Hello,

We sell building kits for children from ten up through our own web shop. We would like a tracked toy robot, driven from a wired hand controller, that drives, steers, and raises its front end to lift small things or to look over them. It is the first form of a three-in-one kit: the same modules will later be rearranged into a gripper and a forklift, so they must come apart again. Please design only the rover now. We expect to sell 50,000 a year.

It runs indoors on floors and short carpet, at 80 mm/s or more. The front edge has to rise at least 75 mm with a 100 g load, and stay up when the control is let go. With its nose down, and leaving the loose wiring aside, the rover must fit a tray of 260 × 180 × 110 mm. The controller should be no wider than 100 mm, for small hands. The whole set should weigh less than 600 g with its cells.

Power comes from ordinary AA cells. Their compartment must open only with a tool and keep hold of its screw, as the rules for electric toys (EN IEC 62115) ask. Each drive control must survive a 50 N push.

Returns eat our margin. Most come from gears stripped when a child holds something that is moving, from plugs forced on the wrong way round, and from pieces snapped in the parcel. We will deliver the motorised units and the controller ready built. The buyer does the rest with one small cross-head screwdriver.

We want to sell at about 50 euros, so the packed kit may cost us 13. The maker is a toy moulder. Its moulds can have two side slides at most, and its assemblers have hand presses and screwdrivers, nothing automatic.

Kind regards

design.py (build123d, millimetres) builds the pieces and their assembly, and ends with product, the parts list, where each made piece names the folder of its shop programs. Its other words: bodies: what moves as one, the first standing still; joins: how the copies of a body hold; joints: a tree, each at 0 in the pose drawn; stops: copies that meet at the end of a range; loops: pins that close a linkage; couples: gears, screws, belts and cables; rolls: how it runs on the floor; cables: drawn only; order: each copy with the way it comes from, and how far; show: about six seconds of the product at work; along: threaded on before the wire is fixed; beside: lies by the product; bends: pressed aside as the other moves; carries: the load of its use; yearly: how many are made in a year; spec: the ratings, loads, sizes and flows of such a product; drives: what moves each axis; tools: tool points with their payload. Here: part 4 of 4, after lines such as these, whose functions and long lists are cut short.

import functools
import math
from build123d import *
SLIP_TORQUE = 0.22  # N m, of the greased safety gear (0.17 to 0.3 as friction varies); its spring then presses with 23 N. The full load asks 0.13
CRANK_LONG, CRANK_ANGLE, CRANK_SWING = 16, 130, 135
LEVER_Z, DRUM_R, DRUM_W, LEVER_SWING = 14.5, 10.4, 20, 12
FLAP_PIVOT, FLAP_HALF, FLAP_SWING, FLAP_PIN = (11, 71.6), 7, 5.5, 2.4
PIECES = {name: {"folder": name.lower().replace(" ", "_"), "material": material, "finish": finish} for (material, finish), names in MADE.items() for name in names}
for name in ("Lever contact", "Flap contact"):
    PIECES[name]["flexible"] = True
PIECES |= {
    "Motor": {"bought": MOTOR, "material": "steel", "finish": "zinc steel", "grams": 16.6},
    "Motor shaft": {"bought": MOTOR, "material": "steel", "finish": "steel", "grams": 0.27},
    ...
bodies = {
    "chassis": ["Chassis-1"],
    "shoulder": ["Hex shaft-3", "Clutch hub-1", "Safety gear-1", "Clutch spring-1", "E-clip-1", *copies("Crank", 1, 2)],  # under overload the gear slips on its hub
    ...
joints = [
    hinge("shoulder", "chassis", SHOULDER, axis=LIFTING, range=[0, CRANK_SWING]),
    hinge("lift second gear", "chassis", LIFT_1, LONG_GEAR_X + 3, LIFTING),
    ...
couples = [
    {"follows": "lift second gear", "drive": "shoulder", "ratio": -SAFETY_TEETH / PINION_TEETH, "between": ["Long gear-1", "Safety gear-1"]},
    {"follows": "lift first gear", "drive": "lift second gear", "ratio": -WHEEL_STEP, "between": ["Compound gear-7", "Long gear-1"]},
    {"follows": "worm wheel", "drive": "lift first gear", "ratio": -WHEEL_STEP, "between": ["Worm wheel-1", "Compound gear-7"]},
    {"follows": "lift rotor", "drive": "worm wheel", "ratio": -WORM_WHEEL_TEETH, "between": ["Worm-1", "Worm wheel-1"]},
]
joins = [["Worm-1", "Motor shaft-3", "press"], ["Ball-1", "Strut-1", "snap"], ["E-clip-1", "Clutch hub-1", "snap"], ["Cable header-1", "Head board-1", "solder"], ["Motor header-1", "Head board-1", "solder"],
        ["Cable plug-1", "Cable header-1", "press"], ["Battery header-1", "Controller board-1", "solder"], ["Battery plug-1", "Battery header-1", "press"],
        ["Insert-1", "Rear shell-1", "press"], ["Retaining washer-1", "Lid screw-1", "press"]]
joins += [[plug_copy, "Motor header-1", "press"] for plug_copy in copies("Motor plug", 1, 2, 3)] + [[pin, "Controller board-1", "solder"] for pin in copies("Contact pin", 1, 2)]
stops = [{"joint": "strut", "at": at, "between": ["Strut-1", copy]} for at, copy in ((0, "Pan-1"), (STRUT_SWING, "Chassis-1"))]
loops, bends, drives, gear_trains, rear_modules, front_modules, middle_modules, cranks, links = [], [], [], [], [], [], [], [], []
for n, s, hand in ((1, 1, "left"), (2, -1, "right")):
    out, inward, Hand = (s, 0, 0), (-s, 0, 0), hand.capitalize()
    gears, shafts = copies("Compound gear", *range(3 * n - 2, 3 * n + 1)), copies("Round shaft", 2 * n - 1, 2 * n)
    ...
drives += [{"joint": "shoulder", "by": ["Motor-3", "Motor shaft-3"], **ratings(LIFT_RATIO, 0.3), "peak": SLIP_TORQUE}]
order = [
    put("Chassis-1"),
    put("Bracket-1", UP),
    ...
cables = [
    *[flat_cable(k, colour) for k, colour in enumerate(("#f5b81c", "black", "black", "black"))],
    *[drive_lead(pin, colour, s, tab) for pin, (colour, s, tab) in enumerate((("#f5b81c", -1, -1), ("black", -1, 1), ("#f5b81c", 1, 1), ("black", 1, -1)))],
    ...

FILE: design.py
product = {
    "name": "Tracked 3-in-1 kit robot, rover form, with its wired controller",
    "yearly": 50000,
    "pieces": PIECES,
    "bodies": bodies,
    "joins": joins,
    "joints": joints,
    "stops": stops,
    "loops": loops,
    "couples": couples,
    "bends": bends,
    "drives": drives,
    "tools": [{"on": "Carriage-1", "at": [0, -100, 38], "payload_kg": 0.1}],  # a load is lifted with the strut folded out, whose ball stands 44 before the tilt axle; stowed, the rover raises its empty nose
    "rolls": {"along": [0, -1, 0], "wheels": [["left drive", "Drive sprocket-1"], ["right drive", "Drive sprocket-2"]]},
    "beside": ["Front shell-1", "Rear shell-1"],
    "carries": [{"on": ["Carriage-1"], "newtons": 1}],
    "cables": cables,
    "order": order,
    "show": [
        {"move": {"left lever": LEVER_SWING, "right lever": LEVER_SWING}, "seconds": 0.3},
        {"move": {"roll": 100}, "seconds": 1, "steady": True},
        {"move": {"left lever": 0, "right lever": 0, "right flap": FLAP_SWING}, "seconds": 0.3},
        {"move": {"shoulder": CRANK_SWING}, "seconds": 1.5},
        {"move": {"left lever": -LEVER_SWING, "right lever": -LEVER_SWING, "right flap": 0}, "seconds": 0.3},
        {"move": {"roll": 0}, "seconds": 1, "steady": True},
        {"move": {"left lever": 0, "right lever": 0, "left flap": FLAP_SWING}, "seconds": 0.3},
        {"move": {"shoulder": 0}, "seconds": 1.5},
    ],
    "spec": {
        "grams": 517,
        "size": [None, None, 97],
        "volts": 3,
        "loads": [{"joint": "shoulder", "newton_metres": SLIP_TORQUE}, {"joint": "left lever", "newtons": 50}, {"joint": "right lever", "newtons": 50}],
    },
}
